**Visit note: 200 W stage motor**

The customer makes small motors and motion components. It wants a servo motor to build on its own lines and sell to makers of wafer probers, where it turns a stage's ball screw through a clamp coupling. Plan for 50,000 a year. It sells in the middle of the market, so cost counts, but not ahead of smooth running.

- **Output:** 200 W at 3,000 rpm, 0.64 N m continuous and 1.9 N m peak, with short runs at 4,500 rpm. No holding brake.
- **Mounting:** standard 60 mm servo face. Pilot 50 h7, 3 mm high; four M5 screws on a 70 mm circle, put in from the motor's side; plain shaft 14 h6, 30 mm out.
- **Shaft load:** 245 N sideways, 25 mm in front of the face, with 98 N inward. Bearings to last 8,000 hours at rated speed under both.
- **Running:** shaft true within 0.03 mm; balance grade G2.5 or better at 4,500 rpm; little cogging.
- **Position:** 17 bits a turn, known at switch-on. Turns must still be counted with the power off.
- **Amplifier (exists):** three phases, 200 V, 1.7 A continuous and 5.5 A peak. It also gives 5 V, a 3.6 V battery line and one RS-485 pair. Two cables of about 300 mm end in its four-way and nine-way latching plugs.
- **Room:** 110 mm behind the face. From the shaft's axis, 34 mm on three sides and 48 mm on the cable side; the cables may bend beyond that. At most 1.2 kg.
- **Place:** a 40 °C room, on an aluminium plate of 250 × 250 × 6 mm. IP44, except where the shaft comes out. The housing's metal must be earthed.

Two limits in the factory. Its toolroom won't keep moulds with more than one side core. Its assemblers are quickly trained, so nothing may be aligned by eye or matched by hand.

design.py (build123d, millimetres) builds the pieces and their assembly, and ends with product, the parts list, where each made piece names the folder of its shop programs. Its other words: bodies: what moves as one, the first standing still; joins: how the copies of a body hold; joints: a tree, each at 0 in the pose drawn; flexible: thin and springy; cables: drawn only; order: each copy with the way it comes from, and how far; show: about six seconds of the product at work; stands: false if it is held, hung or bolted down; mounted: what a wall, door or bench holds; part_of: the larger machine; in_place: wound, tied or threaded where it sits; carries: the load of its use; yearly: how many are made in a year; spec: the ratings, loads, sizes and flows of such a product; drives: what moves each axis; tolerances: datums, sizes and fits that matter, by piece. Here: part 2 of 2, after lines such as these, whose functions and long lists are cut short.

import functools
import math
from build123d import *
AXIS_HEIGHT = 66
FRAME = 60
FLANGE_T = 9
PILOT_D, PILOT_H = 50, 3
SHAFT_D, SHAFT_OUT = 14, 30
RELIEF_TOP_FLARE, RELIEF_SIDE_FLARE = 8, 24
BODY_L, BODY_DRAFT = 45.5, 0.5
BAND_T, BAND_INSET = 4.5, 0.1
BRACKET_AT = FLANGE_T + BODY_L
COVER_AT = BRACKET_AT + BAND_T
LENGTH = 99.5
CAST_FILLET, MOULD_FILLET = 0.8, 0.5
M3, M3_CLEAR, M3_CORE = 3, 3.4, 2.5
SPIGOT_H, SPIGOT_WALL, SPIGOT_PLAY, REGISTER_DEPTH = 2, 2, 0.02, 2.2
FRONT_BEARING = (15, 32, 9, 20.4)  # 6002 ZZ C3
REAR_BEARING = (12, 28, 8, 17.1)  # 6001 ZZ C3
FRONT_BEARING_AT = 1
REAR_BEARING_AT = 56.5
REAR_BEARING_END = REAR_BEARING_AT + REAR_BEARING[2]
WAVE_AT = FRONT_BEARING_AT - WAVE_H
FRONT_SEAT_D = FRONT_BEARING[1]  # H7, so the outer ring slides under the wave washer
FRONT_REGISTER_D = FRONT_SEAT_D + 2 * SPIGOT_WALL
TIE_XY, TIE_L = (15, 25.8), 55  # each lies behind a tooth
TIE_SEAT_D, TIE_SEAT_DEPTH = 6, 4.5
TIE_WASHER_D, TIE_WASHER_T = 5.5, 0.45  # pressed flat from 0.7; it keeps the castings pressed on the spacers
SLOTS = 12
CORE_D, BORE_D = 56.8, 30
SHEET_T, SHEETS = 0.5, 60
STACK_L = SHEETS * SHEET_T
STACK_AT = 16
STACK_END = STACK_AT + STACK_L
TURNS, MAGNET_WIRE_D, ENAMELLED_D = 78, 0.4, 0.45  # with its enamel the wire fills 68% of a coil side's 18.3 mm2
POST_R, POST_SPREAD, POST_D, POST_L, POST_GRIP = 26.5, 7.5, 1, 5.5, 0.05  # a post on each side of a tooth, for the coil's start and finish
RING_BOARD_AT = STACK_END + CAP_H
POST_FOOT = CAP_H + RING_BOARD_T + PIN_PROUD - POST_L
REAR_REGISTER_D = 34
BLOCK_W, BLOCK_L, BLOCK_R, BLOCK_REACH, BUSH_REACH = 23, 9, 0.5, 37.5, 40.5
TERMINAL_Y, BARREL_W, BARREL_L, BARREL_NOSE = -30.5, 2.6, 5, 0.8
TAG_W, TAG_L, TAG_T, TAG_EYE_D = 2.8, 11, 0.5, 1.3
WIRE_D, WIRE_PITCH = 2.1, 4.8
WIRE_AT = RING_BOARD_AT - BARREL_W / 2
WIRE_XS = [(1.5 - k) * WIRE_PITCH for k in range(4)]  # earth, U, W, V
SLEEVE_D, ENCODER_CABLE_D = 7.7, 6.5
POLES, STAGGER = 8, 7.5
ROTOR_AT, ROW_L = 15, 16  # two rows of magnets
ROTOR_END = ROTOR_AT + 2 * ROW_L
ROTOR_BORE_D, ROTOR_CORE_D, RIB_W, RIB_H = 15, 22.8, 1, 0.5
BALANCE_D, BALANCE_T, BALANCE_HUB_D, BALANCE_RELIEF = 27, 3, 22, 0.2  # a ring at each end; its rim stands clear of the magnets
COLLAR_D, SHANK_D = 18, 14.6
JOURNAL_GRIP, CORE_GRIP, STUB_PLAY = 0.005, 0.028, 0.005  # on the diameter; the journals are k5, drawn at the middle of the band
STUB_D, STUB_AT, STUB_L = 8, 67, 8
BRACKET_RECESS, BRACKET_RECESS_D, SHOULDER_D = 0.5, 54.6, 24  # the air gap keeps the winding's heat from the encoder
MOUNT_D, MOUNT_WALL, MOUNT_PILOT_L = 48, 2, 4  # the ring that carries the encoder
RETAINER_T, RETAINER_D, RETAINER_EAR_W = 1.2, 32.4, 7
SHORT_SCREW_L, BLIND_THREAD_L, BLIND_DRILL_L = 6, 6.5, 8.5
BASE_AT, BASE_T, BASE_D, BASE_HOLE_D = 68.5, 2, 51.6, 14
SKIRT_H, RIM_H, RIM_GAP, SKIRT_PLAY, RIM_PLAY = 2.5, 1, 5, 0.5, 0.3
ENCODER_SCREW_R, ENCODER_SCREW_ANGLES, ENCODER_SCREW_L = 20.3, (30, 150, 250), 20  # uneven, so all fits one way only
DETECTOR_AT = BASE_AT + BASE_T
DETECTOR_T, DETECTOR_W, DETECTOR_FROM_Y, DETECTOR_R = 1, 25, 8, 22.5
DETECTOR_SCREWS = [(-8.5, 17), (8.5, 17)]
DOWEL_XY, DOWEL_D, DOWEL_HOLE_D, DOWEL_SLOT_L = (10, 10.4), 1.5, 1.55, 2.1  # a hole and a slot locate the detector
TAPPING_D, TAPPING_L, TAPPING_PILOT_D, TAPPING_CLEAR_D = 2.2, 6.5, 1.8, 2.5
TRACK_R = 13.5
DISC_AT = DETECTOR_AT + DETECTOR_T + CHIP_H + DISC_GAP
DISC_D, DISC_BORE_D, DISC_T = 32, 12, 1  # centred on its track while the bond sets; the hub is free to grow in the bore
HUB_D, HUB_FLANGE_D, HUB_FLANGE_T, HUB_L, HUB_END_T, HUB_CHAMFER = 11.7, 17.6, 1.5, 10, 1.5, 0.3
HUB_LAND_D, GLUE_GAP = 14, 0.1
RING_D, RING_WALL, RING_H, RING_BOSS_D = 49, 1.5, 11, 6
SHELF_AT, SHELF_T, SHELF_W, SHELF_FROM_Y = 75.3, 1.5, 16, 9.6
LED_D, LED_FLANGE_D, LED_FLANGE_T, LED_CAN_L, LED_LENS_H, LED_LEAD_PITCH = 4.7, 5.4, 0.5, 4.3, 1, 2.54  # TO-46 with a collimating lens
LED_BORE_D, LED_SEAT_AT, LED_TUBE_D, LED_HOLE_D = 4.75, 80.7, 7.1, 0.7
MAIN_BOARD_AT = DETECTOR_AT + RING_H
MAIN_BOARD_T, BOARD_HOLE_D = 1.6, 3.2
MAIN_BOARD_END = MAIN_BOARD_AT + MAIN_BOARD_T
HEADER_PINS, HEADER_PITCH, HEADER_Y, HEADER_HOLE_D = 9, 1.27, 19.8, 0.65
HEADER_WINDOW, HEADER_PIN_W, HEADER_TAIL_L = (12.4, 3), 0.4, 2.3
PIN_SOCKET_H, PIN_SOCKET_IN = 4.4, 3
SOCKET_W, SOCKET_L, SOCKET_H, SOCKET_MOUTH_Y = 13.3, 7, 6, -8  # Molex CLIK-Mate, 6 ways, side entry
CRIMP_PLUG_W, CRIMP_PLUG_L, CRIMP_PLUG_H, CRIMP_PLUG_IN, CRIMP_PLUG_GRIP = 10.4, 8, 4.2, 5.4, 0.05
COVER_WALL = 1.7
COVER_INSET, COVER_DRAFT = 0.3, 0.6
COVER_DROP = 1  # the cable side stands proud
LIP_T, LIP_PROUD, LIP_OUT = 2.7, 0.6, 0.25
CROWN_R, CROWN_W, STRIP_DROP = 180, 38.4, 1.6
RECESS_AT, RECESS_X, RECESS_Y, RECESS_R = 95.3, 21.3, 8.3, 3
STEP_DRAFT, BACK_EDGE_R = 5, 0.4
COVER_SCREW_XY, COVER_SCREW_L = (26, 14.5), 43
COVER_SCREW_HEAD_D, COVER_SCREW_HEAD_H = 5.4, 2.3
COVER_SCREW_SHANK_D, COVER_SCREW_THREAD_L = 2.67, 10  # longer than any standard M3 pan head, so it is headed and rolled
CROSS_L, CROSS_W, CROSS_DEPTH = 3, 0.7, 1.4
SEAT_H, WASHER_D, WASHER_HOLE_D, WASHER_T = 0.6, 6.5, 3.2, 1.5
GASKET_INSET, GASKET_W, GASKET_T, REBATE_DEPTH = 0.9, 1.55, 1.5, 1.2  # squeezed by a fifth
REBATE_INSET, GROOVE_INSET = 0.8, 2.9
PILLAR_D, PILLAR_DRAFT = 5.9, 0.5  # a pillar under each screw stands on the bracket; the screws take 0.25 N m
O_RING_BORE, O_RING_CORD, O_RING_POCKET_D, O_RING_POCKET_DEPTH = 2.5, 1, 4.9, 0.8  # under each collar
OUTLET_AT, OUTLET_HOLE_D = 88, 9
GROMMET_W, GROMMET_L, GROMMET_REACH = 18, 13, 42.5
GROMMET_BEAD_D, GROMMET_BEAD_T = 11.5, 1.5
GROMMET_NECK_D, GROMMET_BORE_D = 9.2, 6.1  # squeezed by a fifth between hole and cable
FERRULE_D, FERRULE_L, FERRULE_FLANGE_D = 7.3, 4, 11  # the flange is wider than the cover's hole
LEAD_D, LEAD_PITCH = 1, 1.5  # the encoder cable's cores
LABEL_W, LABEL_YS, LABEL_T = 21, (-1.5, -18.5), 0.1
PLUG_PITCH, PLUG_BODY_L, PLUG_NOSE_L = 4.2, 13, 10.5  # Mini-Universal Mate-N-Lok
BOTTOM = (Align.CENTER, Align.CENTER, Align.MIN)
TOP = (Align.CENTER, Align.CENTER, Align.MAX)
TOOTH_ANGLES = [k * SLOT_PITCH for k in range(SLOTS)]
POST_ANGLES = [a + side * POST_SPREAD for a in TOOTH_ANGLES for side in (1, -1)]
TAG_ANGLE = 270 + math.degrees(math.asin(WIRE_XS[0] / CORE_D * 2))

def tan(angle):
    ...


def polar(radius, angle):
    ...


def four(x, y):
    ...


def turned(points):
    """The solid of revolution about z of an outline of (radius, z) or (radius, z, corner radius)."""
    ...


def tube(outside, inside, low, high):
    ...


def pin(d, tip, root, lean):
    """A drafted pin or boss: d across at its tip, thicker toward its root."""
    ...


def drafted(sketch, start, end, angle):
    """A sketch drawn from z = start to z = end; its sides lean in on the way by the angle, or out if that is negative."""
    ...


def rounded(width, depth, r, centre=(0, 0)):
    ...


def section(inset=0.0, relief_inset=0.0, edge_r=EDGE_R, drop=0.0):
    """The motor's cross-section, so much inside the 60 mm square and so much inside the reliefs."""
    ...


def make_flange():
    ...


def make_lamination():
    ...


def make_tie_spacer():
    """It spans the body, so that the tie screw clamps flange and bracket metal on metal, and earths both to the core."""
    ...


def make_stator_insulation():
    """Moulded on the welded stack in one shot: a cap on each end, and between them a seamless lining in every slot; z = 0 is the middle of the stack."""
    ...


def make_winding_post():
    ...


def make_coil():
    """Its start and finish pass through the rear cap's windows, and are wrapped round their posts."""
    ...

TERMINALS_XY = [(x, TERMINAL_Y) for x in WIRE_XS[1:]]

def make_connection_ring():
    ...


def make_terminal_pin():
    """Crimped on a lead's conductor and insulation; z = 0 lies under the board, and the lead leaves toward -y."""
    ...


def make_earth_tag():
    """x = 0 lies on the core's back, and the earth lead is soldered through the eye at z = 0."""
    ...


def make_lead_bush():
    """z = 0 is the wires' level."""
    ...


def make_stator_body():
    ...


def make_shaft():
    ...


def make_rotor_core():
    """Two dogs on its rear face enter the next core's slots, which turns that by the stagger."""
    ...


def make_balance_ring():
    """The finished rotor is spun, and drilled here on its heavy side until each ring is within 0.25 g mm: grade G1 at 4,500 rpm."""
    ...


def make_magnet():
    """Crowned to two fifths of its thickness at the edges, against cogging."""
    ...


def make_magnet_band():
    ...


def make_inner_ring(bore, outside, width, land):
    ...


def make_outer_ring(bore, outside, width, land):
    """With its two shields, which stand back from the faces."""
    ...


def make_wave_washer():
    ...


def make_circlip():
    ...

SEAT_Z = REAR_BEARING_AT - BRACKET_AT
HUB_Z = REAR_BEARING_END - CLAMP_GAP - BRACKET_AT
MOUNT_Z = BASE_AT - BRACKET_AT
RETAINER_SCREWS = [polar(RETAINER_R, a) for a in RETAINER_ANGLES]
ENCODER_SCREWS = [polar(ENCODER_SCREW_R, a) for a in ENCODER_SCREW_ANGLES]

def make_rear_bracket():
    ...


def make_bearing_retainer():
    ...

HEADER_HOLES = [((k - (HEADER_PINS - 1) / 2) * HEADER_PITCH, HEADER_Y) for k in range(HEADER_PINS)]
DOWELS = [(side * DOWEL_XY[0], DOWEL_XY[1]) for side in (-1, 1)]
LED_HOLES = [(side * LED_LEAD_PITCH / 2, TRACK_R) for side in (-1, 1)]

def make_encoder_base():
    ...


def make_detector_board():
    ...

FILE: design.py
def make_disc_hub():
    """A cup that one screw draws against the shaft's shoulder; the disc lies on a land, and is bonded round it. Steel grows nearly like the glass."""
    r, bore, seat, c = HUB_D / 2, STUB_D / 2, DISC_AT + DISC_T - STUB_AT, HUB_CHAMFER
    with BuildPart() as hub:
        add(turned([(bore, c), (bore + c, 0), (r - c, 0), (r, c), (r, seat), (HUB_LAND_D / 2, seat), (HUB_LAND_D / 2 + c, seat + GLUE_GAP),
                    (HUB_FLANGE_D / 2, seat + GLUE_GAP), (HUB_FLANGE_D / 2, seat + HUB_FLANGE_T), (r, seat + HUB_FLANGE_T),
                    (r, HUB_L - c), (r - c, HUB_L), (M3_CLEAR / 2, HUB_L), (M3_CLEAR / 2, HUB_L - HUB_END_T), (bore, HUB_L - HUB_END_T)]))
    return hub.part


def make_code_disc():
    r, bore = DISC_D / 2, DISC_BORE_D / 2
    return turned([(bore, 0), (r, 0), (r, DISC_T), (bore + 0.2, DISC_T), (bore, DISC_T - 0.2)])


def make_emitter_ring():
    """Shuts dust out of the disc's room, carries the main board, and holds the LED over the code track."""
    r, shelf, seat = RING_D / 2, SHELF_AT - DETECTOR_AT, LED_SEAT_AT - DETECTOR_AT
    lean = RING_H * tan(0.6)
    with BuildSketch() as boss:
        with Locations((-RING_BOSS_D / 2, 0)):
            Rectangle(RING_BOSS_D + 0.3, RING_BOSS_D, align=(Align.MIN, Align.CENTER))
        fillet(boss.vertices().group_by(Axis.X)[0], RING_BOSS_D / 2 - 0.2)
    with BuildPart() as ring:
        with BuildSketch(Plane.XY.offset(shelf)):
            with Locations((0, SHELF_FROM_Y)):
                RectangleRounded(SHELF_W, r, 2, align=(Align.CENTER, Align.MIN))
            Circle(r - RING_WALL / 2, mode=Mode.INTERSECT)
            with Locations((0, HEADER_Y)):
                RectangleRounded(*HEADER_WINDOW, 0.5, mode=Mode.SUBTRACT)
        extrude(amount=SHELF_T)
        add(turned([(r - RING_WALL + lean / 2, 0), (r, 0), (r - lean, RING_H), (r - RING_WALL + lean / 2, RING_H), (r - RING_WALL, shelf)]))
        with Locations(*[Location(xy, a) for xy, a in zip(ENCODER_SCREWS, ENCODER_SCREW_ANGLES)]):  # screw bosses, drafted both ways from the shelf
            for end in (0, RING_H):
                add(drafted(boss.sketch, shelf, end, 0.6))
                add(pin(M3_CLEAR, shelf, end, 0.6), mode=Mode.SUBTRACT)
        with Locations((0, TRACK_R)):
            add(pin(LED_TUBE_D, seat, shelf + SHELF_T, 1))
            add(pin(LED_BORE_D, shelf, seat, 0.5), mode=Mode.SUBTRACT)
    return ring.part


def make_main_board():
    with BuildPart() as board:
        Cylinder(RING_D / 2, MAIN_BOARD_T, align=BOTTOM)
        with Locations(*ENCODER_SCREWS):
            Hole(BOARD_HOLE_D / 2)
        with Locations(*HEADER_HOLES):
            Hole(HEADER_HOLE_D / 2)
        with Locations(*LED_HOLES):
            Hole(LED_HOLE_D / 2)
    return board.part


def make_led():
    """z = 0 is the face of its flange that seats; it shines toward -z."""
    with BuildPart() as led:
        add(turned([(0, LED_FLANGE_T), (LED_FLANGE_D / 2, LED_FLANGE_T), (LED_FLANGE_D / 2, 0), (LED_D / 2, 0), (LED_D / 2, -LED_CAN_L, 0.2), (0, -LED_CAN_L)]))
        with BuildSketch(Plane.XZ):  # the lens
            with BuildLine():
                dome = TangentArc((0, -LED_CAN_L - LED_LENS_H), (LED_D / 2 - 0.3, -LED_CAN_L), tangent=(1, 0))
                Polyline(dome @ 1, (0, -LED_CAN_L), dome @ 0)
            make_face()
        revolve(axis=Axis.Z)
        with GridLocations(LED_LEAD_PITCH, 0, 2, 1), Locations((0, 0, LED_FLANGE_T)):
            Cylinder(0.225, 3, align=BOTTOM)
    return led.part


def make_pin_header():
    """z = 0 lies on the detector board."""
    gap = RING_H - DETECTOR_T - PIN_SOCKET_H
    with BuildPart() as header:
        with Locations((0, 0, 0), (0, 0, gap - 1.5)):
            Box(HEADER_PINS * HEADER_PITCH, 2.1, 1, align=BOTTOM)
        with Locations(*[(x, 0, -HEADER_TAIL_L) for x, _ in HEADER_HOLES]):
            Box(HEADER_PIN_W, HEADER_PIN_W, HEADER_TAIL_L + gap + PIN_SOCKET_IN, align=BOTTOM)
    return header.part


def make_pin_socket():
    """z = 0 lies under the main board, which so unplugs from the detector."""
    with BuildPart() as socket:
        Box(HEADER_PINS * HEADER_PITCH + 0.4, 2.2, PIN_SOCKET_H, align=TOP)
        with Locations(*[(x, 0, 0) for x, _ in HEADER_HOLES]):
            Box(HEADER_PIN_W, 0.2, HEADER_TAIL_L, align=BOTTOM)
            with Locations((0, 0, -PIN_SOCKET_H)):
                Box(HEADER_PIN_W, HEADER_PIN_W, PIN_SOCKET_IN + 0.8, align=BOTTOM, mode=Mode.SUBTRACT)
    return socket.part


def make_board_socket():
    """z = 0 lies on the board, and the mouth at y = 0 faces -y."""
    with BuildPart() as socket:
        Box(SOCKET_W, SOCKET_L, SOCKET_H, align=(Align.CENTER, Align.MIN, Align.MIN))
        with Locations((0, 0, SOCKET_H / 2)):
            Box(CRIMP_PLUG_W, CRIMP_PLUG_IN, CRIMP_PLUG_H, align=(Align.CENTER, Align.MIN, Align.CENTER), mode=Mode.SUBTRACT)
            Box(2, CRIMP_PLUG_IN, SOCKET_H, align=(Align.CENTER, Align.MIN, Align.MIN), mode=Mode.SUBTRACT)  # keyway
    return socket.part


def make_board_plug():
    with BuildPart() as plug:
        with Locations((0, CRIMP_PLUG_IN, SOCKET_H / 2)):
            Box(CRIMP_PLUG_W + CRIMP_PLUG_GRIP, CRIMP_PLUG_L, CRIMP_PLUG_H, align=(Align.CENTER, Align.MAX, Align.CENTER))
            Box(1.8, CRIMP_PLUG_L, SOCKET_H / 2, align=(Align.CENTER, Align.MAX, Align.MIN))  # key
    return plug.part


# ---------------------------------------------------------------- cover
CROWN_AXIS = Axis((0, 0, LENGTH - COVER_AT - CROWN_R), (1, 0, 0))
OUTLET_Z = OUTLET_AT - COVER_AT
OUTLET_R = FRAME / 2 + COVER_DROP - COVER_INSET - OUTLET_Z * tan(COVER_DRAFT)
OUTLET_WALL = COVER_WALL + COVER_DROP


def cover_form(wall=0.0):
    """The cover as a solid, or with a wall the room inside it; z = 0 is its rim."""
    top, half = LENGTH - COVER_AT - wall, CROWN_W / 2 - wall
    strip, foot = top - STRIP_DROP, half + STRIP_DROP * tan(STEP_DRAFT)
    with BuildPart() as back:  # crowned, with a lower strip along each side
        with BuildSketch(Plane(CROWN_AXIS.position, (1, 0, 0), (0, -1, tan(15)))) as profile:
            with Locations((0, -CROWN_AXIS.position.Z)):
                Polygon((-FRAME, -10), (FRAME, -10), (FRAME, strip), (foot, strip), (half, top), (-half, top), (-foot, strip), (-FRAME, strip), align=None)
            fillet([v for v in profile.vertices() if abs(abs(v.X) - foot) < 0.001], 1.1)
            fillet([v for v in profile.vertices() if abs(abs(v.X) - half) < 0.001], MOULD_FILLET)
        revolve(axis=CROWN_AXIS, revolution_arc=30)
    with BuildPart() as form:
        add(drafted(section(COVER_INSET + wall, wall, drop=0 if wall else COVER_DROP), 0, top + 1, COVER_DRAFT))
        add(back.part, mode=Mode.INTERSECT)
        with Locations(*four(RECESS_X + 10, RECESS_Y + 10)):  # recesses for the screws
            add(drafted(rounded(20 + 2 * wall, 20 + 2 * wall, RECESS_R + wall), RECESS_AT - COVER_AT - wall, top, -STEP_DRAFT), mode=Mode.SUBTRACT)
        if not wall:  # the back is rounded into the sides
            back_edges = form.faces().filter_by(lambda face: face.normal_at().Z > tan(2 * COVER_DRAFT)).edges()
            fillet([e for e in form.faces().filter_by(lambda face: abs(face.normal_at().Z) < tan(2 * COVER_DRAFT)).edges() if e in back_edges], BACK_EDGE_R)
    return form.part


def cover_room():
    floor, corner = RECESS_AT - COVER_AT - COVER_WALL, 45 - RELIEF_SIDE_FLARE / 2
    with BuildSketch() as foot:  # it runs into the corner between side wall and relief
        SlotCenterPoint(polar(PILLAR_D / 2, corner), (0, 0), PILLAR_D)
    with BuildPart() as pillars:
        with Locations(COVER_SCREW_XY):
            add(drafted(foot.sketch, 0, floor + COVER_WALL, -PILLAR_DRAFT))
        mirror(about=Plane.XZ)
        mirror(about=Plane.YZ)
    with BuildPart() as groove:  # for the gasket
        add(drafted(section(REBATE_INSET, REBATE_INSET - COVER_INSET), 0, REBATE_DEPTH, 1))
        add(drafted(section(GROOVE_INSET, GROOVE_INSET - COVER_INSET, 0.5), 0, REBATE_DEPTH, -1), mode=Mode.SUBTRACT)
    with BuildPart() as room:
        add(cover_form(COVER_WALL))
        add(pillars.part, mode=Mode.SUBTRACT)
        add(groove.part)
        with Locations(*four(*COVER_SCREW_XY)):
            add(pin(WASHER_HOLE_D, floor, 0, PILLAR_DRAFT))
    return room.part


def outlet_pin():
    """The hole for the grommet, which a slide forms."""
    return Location((0, 0, OUTLET_Z), (90, 0, 0)) * pin(OUTLET_HOLE_D, OUTLET_R - OUTLET_WALL - 1, OUTLET_R + 10, 1)


def make_encoder_cover():
    floor = RECESS_AT - COVER_AT
    with BuildPart() as cover:
        add(cover_form())
        add(drafted(section(-LIP_OUT, -LIP_PROUD, drop=COVER_DROP), 0, LIP_T, 1))
        with Locations(*four(*COVER_SCREW_XY)):
            add(pin(WASHER_D - 0.3, floor + SEAT_H, floor, STEP_DRAFT))
            add(pin(WASHER_HOLE_D, floor - COVER_WALL, floor + SEAT_H, 1), mode=Mode.SUBTRACT)
            add(pin(O_RING_POCKET_D, floor + SEAT_H - O_RING_POCKET_DEPTH, floor + SEAT_H, 1), mode=Mode.SUBTRACT)
        add(cover_room(), mode=Mode.SUBTRACT)
        add(outlet_pin(), mode=Mode.SUBTRACT)
    return cover.part


def make_cover_gasket():
    with BuildPart() as gasket:
        with BuildSketch():
            add(section(GASKET_INSET, GASKET_INSET - COVER_INSET))
            add(section(GASKET_INSET + GASKET_W, GASKET_INSET + GASKET_W - COVER_INSET, 0.5), mode=Mode.SUBTRACT)
        extrude(amount=GASKET_T)
    return gasket.part


def make_o_ring():
    with BuildPart() as ring:
        Torus((O_RING_BORE + O_RING_CORD) / 2, O_RING_CORD / 2)
    return ring.part


def make_screw_collar():
    return tube(WASHER_D, WASHER_HOLE_D, 0, WASHER_T)


def make_encoder_grommet():
    """z = 0 lies on the cover's wall, and z points outward."""
    neck, bead = GROMMET_NECK_D / 2, GROMMET_BEAD_D / 2
    with BuildPart() as grommet:
        add(drafted(rounded(GROMMET_W, GROMMET_L, 2), 0, GROMMET_REACH - OUTLET_R, 2))
        add(turned([(0, 0), (neck, 0), (neck, -OUTLET_WALL), (bead, -OUTLET_WALL), (bead, -OUTLET_WALL - 0.6), (neck, -OUTLET_WALL - GROMMET_BEAD_T),
                    (0, -OUTLET_WALL - GROMMET_BEAD_T)]))
        Hole(GROMMET_BORE_D / 2)
    return grommet.part


def make_label():
    with BuildPart() as label:
        with Locations(Location(CROWN_AXIS.position, (0, 90, 0))):
            add(tube(2 * (CROWN_R + LABEL_T), 2 * CROWN_R, -LABEL_W, LABEL_W))
        with BuildSketch():
            with Locations((0, sum(LABEL_YS) / 2)):
                RectangleRounded(LABEL_W, LABEL_YS[0] - LABEL_YS[1], 0.5)
        extrude(amount=LENGTH, mode=Mode.INTERSECT)
    return label.part


# ---------------------------------------------------------------- fasteners and plugs
def make_pan_screw(length, d=M3, head_d=5.6, head_h=2.4, point=0.35):
    with BuildPart() as screw:
        add(turned([(0, -length), (d / 2 - point, -length), (d / 2, 2 * point - 0.35 - length), (d / 2, 0), (head_d / 2, 0), (head_d / 2, head_h, 0.55 * head_h), (0, head_h)]))
        for plane in (Plane.XZ, Plane.YZ):  # cross recess
            with BuildSketch(plane):
                Polygon((-d / 2, head_h), (-d / 8, head_h / 4), (d / 8, head_h / 4), (d / 2, head_h), align=None)
            extrude(amount=d / 9, both=True, mode=Mode.SUBTRACT)
    return screw.part


def cross_outline():
    long, short = CROSS_L / 2, CROSS_W / 2
    return [(x * c - y * s, x * s + y * c) for c, s in ((1, 0), (0, 1), (-1, 0), (0, -1)) for x, y in ((long, -short), (long, short), (short, short))]


def cover_screw_outline(tip_r):
    """From the tip up to the crown of the pan head, as (radius, z)."""
    r, head_r, round_r, thread_end = COVER_SCREW_SHANK_D / 2, COVER_SCREW_HEAD_D / 2, 1.1, COVER_SCREW_THREAD_L - COVER_SCREW_L
    return [(0, -COVER_SCREW_L), (r - 0.25, -COVER_SCREW_L), (tip_r, (tip_r - r + 0.25) / tan(30) - COVER_SCREW_L), (tip_r, thread_end), (r, thread_end + 0.01), (r, -0.2), (r + 0.2, 0),
            (head_r, 0, 0.3), (head_r, COVER_SCREW_HEAD_H, round_r), (0, COVER_SCREW_HEAD_H)]


def make_cover_screw():
    with BuildPart() as screw:
        add(turned(cover_screw_outline(M3 / 2)))
        with BuildSketch(Plane.XY.offset(COVER_SCREW_HEAD_H)):
            Polygon(*cross_outline(), align=None)
        extrude(amount=-CROSS_DEPTH, mode=Mode.SUBTRACT)
    return screw.part


def make_cap_screw(length):
    with BuildPart() as screw:
        add(turned([(0, -length), (1.15, -length), (M3 / 2, 0.35 - length), (M3 / 2, 0), (2.75, 0), (2.75, 2.7), (2.5, 3), (0, 3)]))
        with BuildSketch(Plane.XY.offset(3)):
            RegularPolygon(1.25, 6, major_radius=False)
        extrude(amount=-1.65, mode=Mode.SUBTRACT)
    return screw.part


def make_tie_washer():
    return tube(TIE_WASHER_D, WASHER_HOLE_D, 0, TIE_WASHER_T)


def make_cable_ferrule():
    """Crimped on the encoder cable's jacket behind the grommet, as its strain relief."""
    bore, r, flange_r = ENCODER_CABLE_D / 2, FERRULE_D / 2, FERRULE_FLANGE_D / 2
    return turned([(bore, 0), (r, 0), (r, FERRULE_L - 0.5), (flange_r, FERRULE_L - 0.5), (flange_r, FERRULE_L), (bore, FERRULE_L)])


def make_plug(ways):
    """A square latching plug of ways x ways contacts that lies on z = 0; the wires enter at x = 0."""
    side = ways * PLUG_PITCH + 1.4
    with BuildPart() as plug:
        Box(PLUG_BODY_L, side, side, align=(Align.MIN, Align.CENTER, Align.MIN))
        fillet(plug.edges().filter_by(Axis.X), 0.6)
        with BuildSketch(Plane((PLUG_BODY_L, 0, side / 2), (0, 1, 0), (1, 0, 0))):
            with GridLocations(PLUG_PITCH, PLUG_PITCH, ways, ways):
                RectangleRounded(3.5, 3.5, 0.9)
                Circle(0.9, mode=Mode.SUBTRACT)
        extrude(amount=PLUG_NOSE_L)
        with BuildSketch(Plane((0, 0, side / 2), (0, 1, 0), (1, 0, 0))):
            with GridLocations(PLUG_PITCH, PLUG_PITCH, ways, ways):
                Circle(1.5)
        extrude(amount=2, mode=Mode.SUBTRACT)
        with BuildSketch(Plane.XZ):  # the latch, which also keys it
            with Locations((0, side)):
                Polygon((8, 0), (10, 0), (10, 1.8), (18, 1.8), (18, 0.8), (20.5, 2.2), (20.5, 3), (2, 3), (2, 1.8), (8, 1.8), align=None)
        extrude(amount=1.8, both=True)
    return plug.part


# ---------------------------------------------------------------- places
MOTOR = Location(Plane((0, 0, AXIS_HEIGHT), x_dir=(0, -1, 0), z_dir=(-1, 0, 0)))
FORWARD = Rot(0, 180, 0)
DOWNWARD = Rot(90, 0, 0)
FRONT, REAR, DOWN, UP = [1, 0, 0], [-1, 0, 0], [0, 0, -1], [0, 0, 1]
POWER_PLUG_AT, ENCODER_PLUG_AT = (-205, 25), (-205, 6)
BEAD_R = OUTLET_R - OUTLET_WALL - GROMMET_BEAD_T


def at(z, xy=(0, 0), angle=0):
    """A place in the motor, z behind the mounting face."""
    return MOTOR * Location((*xy, z), (0, 0, angle))


def point(z, xy=(0, 0)):
    return [round(v, 2) for v in at(z, xy).position]


if __name__ == "__main__":
    lamination, spacer, coil, terminal = make_lamination(), make_tie_spacer(), make_coil(), make_terminal_pin()
    post, tie_washer, balance_ring = make_winding_post(), make_tie_washer(), make_balance_ring()
    rotor_core, magnet, o_ring, collar = make_rotor_core(), make_magnet(), make_o_ring(), make_screw_collar()
    short_screw, encoder_screw, cover_screw = make_pan_screw(SHORT_SCREW_L), make_pan_screw(ENCODER_SCREW_L), make_cover_screw()
    tie_screw, tapping_screw = make_cap_screw(TIE_L), make_pan_screw(TAPPING_L, TAPPING_D, 4.2, 1.8, 0.9)
    assembly = Compound(children=[
        at(0) * make_flange(),  # Flange-1
        at(FLANGE_T) * make_stator_body(),  # Stator body-1
        *[at(STACK_AT + k * SHEET_T) * lamination for k in range(SHEETS)],  # Stator lamination
        *[at(FLANGE_T, xy) * spacer for xy in four(*TIE_XY)],  # Tie spacer
        at(STACK_AT + STACK_L / 2) * make_stator_insulation(),  # Stator insulation-1
        *[at(STACK_AT + STACK_L / 2, angle=a) * coil for a in TOOTH_ANGLES],  # Stator coil
        *[at(STACK_END + POST_FOOT, polar(POST_R, a)) * post for a in POST_ANGLES],  # Winding post
        at(RING_BOARD_AT) * make_connection_ring(),  # Connection ring board-1
        *[at(RING_BOARD_AT, xy) * terminal for xy in TERMINALS_XY],  # Terminal pin
        at(WIRE_AT, polar(CORE_D / 2, TAG_ANGLE), TAG_ANGLE) * make_earth_tag(),  # Earth tag-1
        at(WIRE_AT) * make_lead_bush(),  # Lead bush-1
        at(BRACKET_AT) * make_rear_bracket(),  # Rear bracket-1
        *[at(TIE_SEAT_DEPTH, xy) * FORWARD * tie_washer for xy in four(*TIE_XY)],  # Tie washer
        *[at(TIE_SEAT_DEPTH - TIE_WASHER_T, xy) * FORWARD * tie_screw for xy in four(*TIE_XY)],  # Tie screw, thread lock
        at(0) * make_shaft(),  # Shaft-1
        *[at(ROTOR_AT + row * ROW_L, angle=row * STAGGER) * rotor_core for row in (0, 1)],  # Rotor core
        *[at(ROTOR_AT + row * ROW_L, angle=row * STAGGER + k * 360 / POLES) * magnet for row in (0, 1) for k in range(POLES)],  # Rotor magnet
        *[place * balance_ring for place in (at(ROTOR_AT, angle=90) * FORWARD, at(ROTOR_END, angle=STAGGER))],  # Balance ring
        at(ROTOR_AT) * make_magnet_band(),  # Magnet band-1
        at(FRONT_BEARING_AT) * make_inner_ring(*FRONT_BEARING),  # Front bearing inner ring-1
        at(FRONT_BEARING_AT) * make_outer_ring(*FRONT_BEARING),  # Front bearing outer ring-1
        at(WAVE_AT) * make_wave_washer(),  # Wave washer-1
        at(REAR_BEARING_AT) * make_inner_ring(*REAR_BEARING),  # Rear bearing inner ring-1
        at(REAR_BEARING_AT) * make_outer_ring(*REAR_BEARING),  # Rear bearing outer ring-1
        at(REAR_BEARING_END) * make_circlip(),  # Shaft circlip-1
        at(REAR_BEARING_END) * make_bearing_retainer(),  # Bearing retainer-1
        *[at(REAR_BEARING_END + RETAINER_T, xy) * short_screw for xy in RETAINER_SCREWS],  # Retainer screw, thread lock
        at(BASE_AT) * make_encoder_base(),  # Encoder base-1
        at(DETECTOR_AT) * make_detector_board(),  # Detector board-1
        *[at(DETECTOR_AT + DETECTOR_T, xy) * tapping_screw for xy in DETECTOR_SCREWS],  # Detector screw
        at(DETECTOR_AT + DETECTOR_T, (0, HEADER_Y)) * make_pin_header(),  # Pin header-1
        at(STUB_AT) * make_disc_hub(),  # Disc hub-1
        at(DISC_AT) * make_code_disc(),  # Encoder disc-1
        at(STUB_AT + HUB_L) * short_screw,  # Hub screw, thread lock-1
        at(DETECTOR_AT) * make_emitter_ring(),  # Emitter ring-1
        at(LED_SEAT_AT, (0, TRACK_R)) * make_led(),  # Emitter LED-1
        at(MAIN_BOARD_AT) * make_main_board(),  # Encoder board-1
        at(MAIN_BOARD_AT, (0, HEADER_Y)) * make_pin_socket(),  # Pin socket-1
        *[at(MAIN_BOARD_END, xy) * encoder_screw for xy in ENCODER_SCREWS],  # Encoder screw, thread lock
        at(MAIN_BOARD_END, (0, SOCKET_MOUTH_Y)) * make_board_socket(),  # Board socket-1
        at(MAIN_BOARD_END, (0, SOCKET_MOUTH_Y)) * make_board_plug(),  # Board plug-1
        at(COVER_AT) * make_cover_gasket(),  # Cover gasket-1
        at(COVER_AT) * make_encoder_cover(),  # Encoder cover-1
        at(OUTLET_AT, (0, -OUTLET_R)) * DOWNWARD * make_encoder_grommet(),  # Encoder grommet-1
        at(OUTLET_AT, (0, FERRULE_L - BEAD_R)) * DOWNWARD * make_cable_ferrule(),  # Cable ferrule-1
        *[at(RECESS_AT + SEAT_H - O_RING_POCKET_DEPTH / 2, xy) * o_ring for xy in four(*COVER_SCREW_XY)],  # Screw O-ring
        *[at(RECESS_AT + SEAT_H, xy) * collar for xy in four(*COVER_SCREW_XY)],  # Screw collar
        *[at(RECESS_AT + SEAT_H + WASHER_T, xy) * cover_screw for xy in four(*COVER_SCREW_XY)],  # Cover screw, thread lock
        at(COVER_AT) * make_label(),  # Label-1
        Location(POWER_PLUG_AT) * make_plug(2),  # Power plug-1
        Location(ENCODER_PLUG_AT) * make_plug(3),  # Encoder plug-1
    ])


def copies(name, count):
    return [f"{name}-{k + 1}" for k in range(count)]


def made(folder, material, finish, **more):
    return {"folder": folder, "material": material, "finish": finish, **more}


def put(names, way, travel):
    return {"put": [names] if isinstance(names, str) else names, "from": way, "travel": travel}


def fit(d, z, size, **more):
    """A round feature about the axis, and its band on the size as drawn."""
    return {"at": [d / 2, 0, z], "size": size, **more}


def face_at(xy, z, place):
    """A face across the axis, and how far it may lie off its place."""
    return {"at": [*xy, z], "place": place}


def cable(d, finish, stations):
    return {"d": d, "finish": finish, "through": [["stator", *station] for station in stations]}


def hung(x, y, drop):
    """A point of a pigtail, so far below the axis."""
    return [x, y, AXIS_HEIGHT - drop]

LAMINATIONS, SPACERS, COILS = copies("Stator lamination", SHEETS), copies("Tie spacer", 4), copies("Stator coil", SLOTS)
BALANCE_RINGS, TERMINALS, MAGNETS = copies("Balance ring", 2), copies("Terminal pin", 3), copies("Rotor magnet", 2 * POLES)
POSTS = copies("Winding post", 2 * SLOTS)
MAGNET_WAYS = [[0, -math.cos(math.radians(a)), math.sin(math.radians(a))] for a in (row * STAGGER + k * 360 / POLES for row in (0, 1) for k in range(POLES))]
PLUG_SIDES = [ways * PLUG_PITCH + 1.4 for ways in (2, 3)]

# The sleeve's run, and each wire's place in it
SLEEVE_RUN = [(hung(-78, -9, 54), [-1, -0.2, -0.2]), (hung(-112, -16, 56), [-1, -0.2, 0.15]), (hung(-158, -22, 48.5), [-1, -0.05, 0.05]),
              (hung(-232, -26, 50), REAR), (hung(-259, 0, 53), [0, 1, -0.1]), ([POWER_PLUG_AT[0] - 25, POWER_PLUG_AT[1], PLUG_SIDES[0] / 2 + 1], [1, 0, -0.15])]
WIRE_LAY = [(-1, -1), (-1, 1), (1, -1), (1, 1)]
WIRE_BOWS = [hung(-62, -11, 52), hung(-62, -7, 52.5), hung(-62, -3, 54.5), hung(-62, 1.5, 57)]
WIRE_STARTS = [polar(CORE_D / 2 + TAG_T, TAG_ANGLE)[1], *[TERMINAL_Y - BARREL_NOSE] * 3]  # at the earth tag's eye, and in the terminals


def power_wire(k, finish):
    side, level = WIRE_LAY[k]

    def in_sleeve(place, way):
        across = Vector(way[1], -way[0], 0).normalized() * side
        return list(Vector(place) + (across + Vector(0, 0, level)) * (WIRE_D / 2 + 0.05)), way

    end = [POWER_PLUG_AT[0] + 2, POWER_PLUG_AT[1] - side * PLUG_PITCH / 2, PLUG_SIDES[0] / 2 + level * PLUG_PITCH / 2]
    return cable(WIRE_D, finish, [*((point(WIRE_AT, (WIRE_XS[k], y)), DOWN) for y in (WIRE_STARTS[k], -BUSH_REACH)),
                                  (WIRE_BOWS[k], [-1, -0.05 - 0.2 * k, 0.12 * k - 0.45]), *(in_sleeve(*station) for station in SLEEVE_RUN), (end, FRONT)])


def encoder_lead(k, finish):
    """The encoder cable's core to pin k + 1 of the board socket, whose pin 1 lies toward -x. It makes one turn under the cover, so that the plug is reached with the cover held aside."""
    side, level = 2.5 - k, MAIN_BOARD_END + SOCKET_H / 2
    turn = [(point(z, polar(14 - side * (LEAD_D + 0.1), a)),) for a, z in ((-50, OUTLET_AT + 1), (0, OUTLET_AT + 3), (60, OUTLET_AT + 3), (120, OUTLET_AT + 3), (180, OUTLET_AT + 2))]
    return cable(LEAD_D, finish, [(point(OUTLET_AT, (-side * (LEAD_D + 0.1), FERRULE_L - BEAD_R)), UP), *turn,
                                  (point(level + 1, (-9, side * (LEAD_D + 0.3) - 18)), [0, -1, 0]),
                                  (point(level, (-side * LEAD_PITCH, SOCKET_MOUTH_Y + CRIMP_PLUG_IN - CRIMP_PLUG_L)), UP)])


product = {
    "name": "AC servo motor 200 W, 60 mm flange, with optical encoder",
    "yearly": 50000,
    "part_of": "wafer prober stage",
    "stands": False,
    "mounted": ["Flange-1"],
    "pieces": {
        "Flange": made("flange", "aluminium A380", "aluminium"),
        "Stator body": made("stator_body", "bakelite", "#3a3a3c plastic"),
        "Stator lamination": made("stator_lamination", "electrical steel M400-50A", "steel"),
        "Tie spacer": made("tie_spacer", "mild steel S235", "steel"),
        "Stator insulation": made("stator_insulation", "PA6 V0", "#e6e0cc plastic"),
        "Stator coil": {"bought": f"enamelled copper winding wire {MAGNET_WIRE_D} mm, grade 2, class F, {TURNS} turns", "material": "copper", "finish": "copper", "grams": 7.4},
        "Winding post": {"bought": f"bobbin terminal pin {POST_D} x {POST_L}, star-knurled foot, tinned brass", "material": "brass", "finish": "tinned", "grams": 0.035},
        "Connection ring board": made("connection_ring_board", "FR4", "green plastic"),
        "Terminal pin": {"bought": "board-in crimp terminal, right angle, for 0.5 mm2, with insulation grip, 5 A", "material": "brass", "finish": "tinned", "grams": 0.12},
        "Lead bush": made("lead_bush", "rubber FKM", "black rubber"),
        "Rear bracket": made("rear_bracket", "aluminium A380", "#232428 paint",
                             threads=[{"male": False, "d": M3, "pitch": 0.5, "from": [*xy, BAND_T], "to": [*xy, 0]} for xy in four(*COVER_SCREW_XY)]),
        "Tie screw, thread lock": {"bought": f"ISO4762 M3x{TIE_L}"},
        "Tie washer": {"bought": "conical spring safety washer M3, 5.5 x 3.2 x 0.45, 0.7 high when free", "material": "spring steel", "finish": "blackened spring steel", "grams": 0.055},
        "Earth tag": {"bought": f"weld tab {TAG_W} x {TAG_T} x {TAG_L} with solder eye", "material": "mild steel", "finish": "nickel", "grams": 0.11},
        "Shaft": made("shaft", "steel C45", "bright steel"),
        "Rotor core": made("rotor_core", "sintered steel", "steel"),
        "Balance ring": made("balance_ring", "sintered bronze", "bronze"),
        "Rotor magnet": {"bought": "NdFeB arc magnet N45SH, crowned, 8.7 x 3 x 16, nickel-plated", "material": "neodymium", "finish": "nickel", "grams": 2.6},
        "Magnet band": {"bought": "aramid banding cord, epoxy-wetted", "material": "aramid", "finish": "#c9a227 plastic", "grams": 0.6},
        "Front bearing inner ring": {"bought": "BEARING 6002"},  # both bearings are ordered ZZ with clearance C3, of which the k5 journals take 7 um
        "Front bearing outer ring": {"bought": "BEARING 6002"},
        "Wave washer": {"bought": "wave spring washer for bearing 6201, 31.6 x 26.4 x 0.4, 50 N", "material": "spring steel", "finish": "bright steel", "grams": 0.744, "flexible": True},
        "Rear bearing inner ring": {"bought": "BEARING 6001"},
        "Rear bearing outer ring": {"bought": "BEARING 6001"},
        "Shaft circlip": {"bought": "shaft circlip DIN 471 12 x 1, groove 11.5 x 1.1", "material": "spring steel", "finish": "blackened spring steel", "grams": 0.496},
        "Bearing retainer": made("bearing_retainer", "steel DC01", "zinc steel"),
        "Retainer screw, thread lock": {"bought": f"ISO7045 M3x{SHORT_SCREW_L}"},
        "Encoder base": made("encoder_base", "PPS-GF40", "#4a3a2c plastic"),
        "Detector board": made("detector_board", "FR4", "green plastic"),
        "Detector screw": {"bought": f"TAPPING {TAPPING_D}x{TAPPING_L}"},
        "Pin header": {"bought": "board stacking pin header 1x9, 1.27 mm pitch, 5.1 mm stack, 125 C", "material": "brass", "finish": "gold", "grams": 0.22},
        "Pin socket": {"bought": "pin socket 1x9, 1.27 mm pitch, 4.4 mm high, 125 C", "material": "nylon", "finish": "black plastic", "grams": 0.2},
        "Disc hub": made("disc_hub", "free-cutting steel 11SMnPb30", "blackened steel"),
        "Encoder disc": {"bought": "optical encoder disc, chrome on glass, 32 x 12 x 1, absolute code track and 512-line sine track", "material": "glass", "finish": "clear", "grams": 1.7},
        "Hub screw, thread lock": {"bought": f"ISO7045 M3x{SHORT_SCREW_L}"},
        "Emitter ring": made("emitter_ring", "PPS-GF40", "black plastic"),
        "Emitter LED": {"bought": "infrared encoder LED, point source with collimating lens, TO-46, 850 nm, beam 3 deg, 1.5 V 20 mA, 125 C", "material": "steel and glass", "finish": "nickel", "grams": 0.35},
        "Encoder board": made("encoder_board", "FR4", "green plastic"),
        "Encoder screw, thread lock": {"bought": f"ISO7045 M3x{ENCODER_SCREW_L}"},
        "Board socket": {"bought": "Molex CLIK-Mate socket 502585-0670, 6 ways, 2 A, 105 C", "material": "nylon", "finish": "white plastic", "grams": 0.5},
        "Board plug": {"bought": "Molex CLIK-Mate crimp plug 502578-0600, 6 ways, 2 A, 105 C", "material": "nylon", "finish": "white plastic", "grams": 0.4},
        "Cover gasket": made("cover_gasket", "rubber FKM", "black rubber"),
        "Encoder cover": made("encoder_cover", "PBT-GF30 V0", "#232428 plastic"),
        "Encoder grommet": made("encoder_grommet", "rubber NBR", "black rubber"),
        "Cable ferrule": {"bought": "flanged crimp ferrule for 6.5 mm shielded cable", "material": "copper", "finish": "tinned", "grams": 0.5},
        "Screw O-ring": {"bought": f"ORING {O_RING_BORE}x{O_RING_CORD}"},
        "Screw collar": made("screw_collar", "brass C260", "nickel"),
        "Cover screw, thread lock": made("cover_screw", "cold-heading steel C10C", "blackened steel",
                            threads=[{"male": True, "d": M3, "pitch": 0.5, "from": [0, 0, -COVER_SCREW_L], "to": [0, 0, COVER_SCREW_THREAD_L - COVER_SCREW_L]}]),
        "Label": {"bought": "self-adhesive polyester label 21 x 17", "material": "PET", "finish": "#d8dadf plastic", "grams": 0.05, "flexible": True},
        "Power plug": {"bought": "Mini-Universal Mate-N-Lok plug 172167-1, 4 ways, 600 V 9 A", "material": "nylon", "finish": "white plastic", "grams": 2.5},
        "Encoder plug": {"bought": "Mini-Universal Mate-N-Lok plug 172169-1, 9 ways", "material": "nylon", "finish": "white plastic", "grams": 4.5},
    },
    "bodies": {
        "stator": ["Flange-1", "Stator body-1"],
        "rotor": ["Shaft-1", *copies("Rotor core", 2), *BALANCE_RINGS, *MAGNETS, "Magnet band-1", "Front bearing inner ring-1", "Rear bearing inner ring-1",
                  "Shaft circlip-1", "Disc hub-1", "Encoder disc-1", "Hub screw, thread lock-1"],
    },
    "joins": [
        *[[a, b, "weld"] for a, b in zip(LAMINATIONS, LAMINATIONS[1:])],  # laser seams along the stack's back
        *[[spacer, sheet, "weld"] for spacer in SPACERS for sheet in (LAMINATIONS[0], LAMINATIONS[-1])],  # the same seams hold the spacers, over all the sheets
        *[["Stator insulation-1", sheet, "overmould"] for sheet in LAMINATIONS],
        *[[coil, "Stator insulation-1", "tie"] for coil in COILS],  # wound round its tooth
        *[[post, "Stator insulation-1", "press"] for post in POSTS],
        *[[post, COILS[k // 2], "solder"] for k, post in enumerate(POSTS)],
        *[[part, "Connection ring board-1", "solder"] for part in POSTS + TERMINALS],
        ["Earth tag-1", LAMINATIONS[-1], "weld"],  # laser seams along both its edges, over the last ten sheets
        *[["Stator body-1", part, "overmould"] for part in (*LAMINATIONS, *SPACERS, "Stator insulation-1", *COILS, *POSTS, *TERMINALS, "Connection ring board-1", "Earth tag-1", "Lead bush-1")],
        *[[part, "Shaft-1", "press"] for part in copies("Rotor core", 2) + BALANCE_RINGS],
        *[[magnet, f"Rotor core-{k // POLES + 1}", "glue"] for k, magnet in enumerate(MAGNETS)],
        ["Magnet band-1", MAGNETS[0], "tie"],  # wound wet over all the magnets and cured
        ["Front bearing inner ring-1", "Shaft-1", "press"],
        ["Rear bearing inner ring-1", "Shaft-1", "press"],
        ["Shaft circlip-1", "Shaft-1", "snap"],
        ["Encoder disc-1", "Disc hub-1", "glue"],
        ["Pin header-1", "Detector board-1", "solder"],
        *[[part, "Encoder board-1", "solder"] for part in ("Pin socket-1", "Emitter LED-1", "Board socket-1")],
        ["Board plug-1", "Board socket-1", "press"],  # the connector's own friction lock
        ["Encoder grommet-1", "Encoder cover-1", "snap"],
        ["Label-1", "Encoder cover-1", "glue"],
    ],
    "joints": [{"name": "shaft", "type": "hinge", "on": "stator", "moves": "rotor", "at": point(0), "axis": FRONT}],
    # The torque is made by all the coils in the body and all the magnets under the band
    "drives": [{"joint": "shaft", "by": ["Stator body-1", "Magnet band-1"], "rated": 0.64, "peak": 1.9, "speed": 3000 * 6, "brake": False}],
    "carries": [{"on": ["Shaft-1"], "newtons": 245}],
    # Supply, all from the servo amplifier, which also holds the fuses and the stop circuit (it cuts the phases and shorts them to brake):
    # - three phases, 200 V class, 1.5 A rated and 4.8 A peak: power plug, red U, black W and white V of 0.5 mm2 for 150 C, terminal pins, connection ring, posts, coils in star;
    # - protective earth: power plug, green wire, tag welded to the core, and on by the four welded spacers, against whose ends the tie screws clamp the bare faces of flange and rear bracket.
    #   All four leads and their joints lie in the body's resin, which anchors and insulates them;
    # - 5 V, 0.1 A: encoder plug, shielded cable, board plug, encoder board, and by the pin header the detector, which drives the LED.
    #   The position goes back on the same cable's RS-485 pair;
    # - 3.6 V, 20 uA from the amplifier's battery, by the same way: with the power off, the detector flashes the LED and counts the turns.
    # There is no brake, fan or temperature sensor: the amplifier works out the winding's heat from the current.
    "cables": [
        *[power_wire(k, finish) for k, finish in enumerate(("#2f9a45 plastic", "#a3202a plastic", "black plastic", "#d0d0d0 plastic"))],
        cable(SLEEVE_D, "black rubber", SLEEVE_RUN),
        cable(ENCODER_CABLE_D, "#2a2c30 rubber", [
            (point(OUTLET_AT, (0, FERRULE_L - BEAD_R)), DOWN), (point(OUTLET_AT, (0, -GROMMET_REACH)), DOWN), (hung(-109, -4, 62.7), [-1, -0.3, 0]),
            (hung(-156, -18, 62.7), [-1, -0.2, 0]), (hung(-250, -42, 62.7), REAR), (hung(-275, -18, 62.7), [0, 1, 0]), (hung(-250, ENCODER_PLUG_AT[1], 62.7), FRONT),
            ([*ENCODER_PLUG_AT, PLUG_SIDES[1] / 2], FRONT)]),
        *[encoder_lead(k, finish) for k, finish in enumerate(("red plastic", "black plastic", "blue plastic", "white plastic", "orange plastic", "green plastic"))],  # pins 1 to 6: 5 V, 0 V, data +, data -, battery, shield
    ],
    "order": [
        put(LAMINATIONS[0], REAR, 10),
        *[put(sheet, REAR, 10) for sheet in LAMINATIONS[1:]],
        put(SPACERS[:2], UP, 10),
        put(SPACERS[2:], DOWN, 10),
        put("Earth tag-1", DOWN, 10),
        put("Stator insulation-1", REAR, 45),
        put(POSTS, REAR, 10),
        {"put": COILS, "in_place": "wound"},
        {"group": "ring board", "steps": [{"put": ["Connection ring board-1"]}, put(TERMINALS, FRONT, 10)]},
        put("@ring board", REAR, 15),
        put("Stator body-1", FRONT, 50),
        put("Lead bush-1", DOWN, 10),  # threaded on the leads before the body is moulded
        {"group": "rotor", "steps": [
            {"put": ["Shaft-1"]}, put(BALANCE_RINGS[0], REAR, 70), put("Rotor core-1", REAR, 65), put("Rotor core-2", REAR, 50), put(BALANCE_RINGS[1], REAR, 35),
            *[put(magnet, way, 10) for magnet, way in zip(MAGNETS, MAGNET_WAYS)],
            {"put": ["Magnet band-1"], "in_place": "wound"}]},  # then it is cured, balanced in two planes by drilling its rings, and magnetised
        {"group": "rear end", "steps": [
            {"put": ["Rear bracket-1"]}, put(["Rear bearing outer ring-1", "Rear bearing inner ring-1"], REAR, 20),
            put("Bearing retainer-1", REAR, 15), put(copies("Retainer screw, thread lock", 3), REAR, 20),
            put("@rotor", FRONT, 30), put("Shaft circlip-1", REAR, 15)]},
        put("@rear end", REAR, 95),
        put(["Front bearing outer ring-1", "Front bearing inner ring-1"], FRONT, 45),
        put("Wave washer-1", FRONT, 35),
        put("Flange-1", FRONT, 45),
        put(copies("Tie washer", 4), FRONT, 10),
        put(copies("Tie screw, thread lock", 4), FRONT, 65),
        {"group": "detector", "steps": [
            {"put": ["Detector board-1"]}, put("Pin header-1", REAR, 10), put("Encoder base-1", FRONT, 10), put(copies("Detector screw", 2), REAR, 20)]},
        put("@detector", REAR, 20),
        {"group": "disc", "steps": [{"put": ["Disc hub-1"]}, put("Encoder disc-1", FRONT, 12)]},
        put("@disc", REAR, 25),
        put("Hub screw, thread lock-1", REAR, 15),
        put("Emitter ring-1", REAR, 20),
        {"group": "main board", "steps": [{"put": ["Encoder board-1"]}, put("Board socket-1", REAR, 10), put(["Pin socket-1", "Emitter LED-1"], FRONT, 10)]},
        put("@main board", REAR, 15),
        put(copies("Encoder screw, thread lock", 3), REAR, 30),
        put("Cover gasket-1", REAR, 35),
        {"put": ["Board plug-1"], "path": [[0, 0, -6], [-10, 0, 0]]},
        {"group": "cover", "steps": [{"put": ["Encoder cover-1"]}, put("Encoder grommet-1", DOWN, 15), put("Cable ferrule-1", UP, 10)]},
        put("@cover", REAR, 45),
        put(copies("Screw O-ring", 4), REAR, 10),
        put(copies("Screw collar", 4), REAR, 10),
        put(copies("Cover screw, thread lock", 4), REAR, 55),
        put("Label-1", REAR, 10),
        put(["Power plug-1", "Encoder plug-1"], FRONT, 30),
        # The disc may sit at any angle: on the test stand, direct current pulls the rotor to a pole, and the encoder board stores that reading as its zero.
    ],
    "show": [{"move": {"shaft": 720}, "seconds": 2}, {"move": {"shaft": 630}, "seconds": 0.6}, {"move": {"shaft": 540}, "seconds": 0.6},
             {"move": {"shaft": -720}, "seconds": 2}, {"move": {"shaft": 0}, "seconds": 1}],
    "tolerances": {
        "Flange": {"general": "ISO 2768-mK", "datums": [[FRAME / 2 - 2, 0, 0], [PILOT_D / 2, 0, -PILOT_H / 2]],
                   "features": [fit(PILOT_D, -PILOT_H / 2, "h7"), fit(FRONT_SEAT_D, FLANGE_T / 2, "H7", position=0.04, ra=0.8),
                                fit(FRONT_REGISTER_D - SPIGOT_PLAY, FLANGE_T + SPIGOT_H / 2, "h7", position=0.04)]},
        "Stator body": {"general": "ISO 2768-mK", "datums": [[FRAME / 2 - 2, 0, 0], [FRONT_REGISTER_D / 2, 0, SPIGOT_H / 2]],
                        "features": [fit(FRONT_REGISTER_D, SPIGOT_H / 2, "H8"), fit(REAR_REGISTER_D, BODY_L - SPIGOT_H / 2, "H8", position=0.05),
                                     {"at": [0, FRAME / 2 - 2, BODY_L], "place": 0.05}]},
        "Rear bracket": {"general": "ISO 2768-mK", "datums": [[FRAME / 2 - 2, 0, 0], [(REAR_REGISTER_D - SPIGOT_PLAY) / 2, 0, -SPIGOT_H / 2]],
                         "features": [fit(REAR_REGISTER_D - SPIGOT_PLAY, -SPIGOT_H / 2, "h7"), fit(REAR_BEARING[1], (SEAT_Z + HUB_Z) / 2, "H7", position=0.04, ra=0.8),
                                      fit(MOUNT_D, MOUNT_Z - MOUNT_PILOT_L / 2, "h8", position=0.04),
                                      face_at((SHOULDER_D / 2 + 1, 0), SEAT_Z, 0.03), face_at((MOUNT_D / 2 - 1, 0), MOUNT_Z, 0.03)]},
        "Shaft": {"general": "ISO 2768-mK", "datums": [[SHANK_D / 2 - 0.5, 0, REAR_BEARING_AT], [(REAR_BEARING[0] + JOURNAL_GRIP) / 2, 0, REAR_BEARING_END - 2]],
                  "features": [fit(SHAFT_D, -SHAFT_OUT / 2, "h6", position=0.02, ra=0.8), fit(FRONT_BEARING[0] + JOURNAL_GRIP, FLANGE_T / 2, "js5", position=0.01, ra=0.4),
                               fit(ROTOR_BORE_D + CORE_GRIP, ROTOR_AT + ROW_L, "js5"), fit(REAR_BEARING[0] + JOURNAL_GRIP, REAR_BEARING_END - 2, "js5", ra=0.4),
                               fit(STUB_D - STUB_PLAY, STUB_AT + STUB_L / 2, "h5", position=0.01), face_at((STUB_D / 2 + 1, 0), STUB_AT, 0.03)]},
        "Rotor core": {"features": [fit(ROTOR_BORE_D, ROW_L / 2, "H6")]},
        "Balance ring": {"features": [fit(ROTOR_BORE_D, BALANCE_T / 2, "H6")]},
        "Disc hub": {"general": "ISO 2768-mK", "datums": [[(STUB_D + HUB_D) / 4, 0, 0], [STUB_D / 2, 0, STUB_L / 2]],
                     "features": [fit(STUB_D, STUB_L / 2, "H6"), face_at(((HUB_D + HUB_LAND_D) / 4, 0), DISC_AT + DISC_T - STUB_AT, 0.03)]},
        "Encoder base": {"datums": [[BASE_HOLE_D, 0, 0], [0, -(MOUNT_D + SKIRT_PLAY) / 2, -SKIRT_H / 2]],
                         "features": [face_at((BASE_HOLE_D, 0), BASE_T, 0.1), *({"at": [x + DOWEL_D / 2, y, BASE_T + DETECTOR_T / 2], "position": 0.2} for x, y in DOWELS)]},
    },
    "spec": {
        "grams": 990,  # an estimate for this frame size, with the pigtails
        "volts": 200, "watts": 200, "ip": 44, "rpm": 3000,
        # At rated load on a bare 250 x 250 x 6 aluminium plate in a room at 40 C, the winding's hottest spot comes to 125 C of the 130 that it bears.
        "ambient": 80,  # round the main board; the bracket under the detector's base then has about 100 C
        "mates": [["Flange-1", "PCD 70"]],
        "loads": [{"on": "Shaft-1", "newtons": 245, "way": DOWN, "at": point(5 - SHAFT_OUT)}, {"on": "Shaft-1", "newtons": 98, "way": REAR, "at": point(-SHAFT_OUT)},
                  {"joint": "shaft", "newton_metres": 1.9}],
    },
}
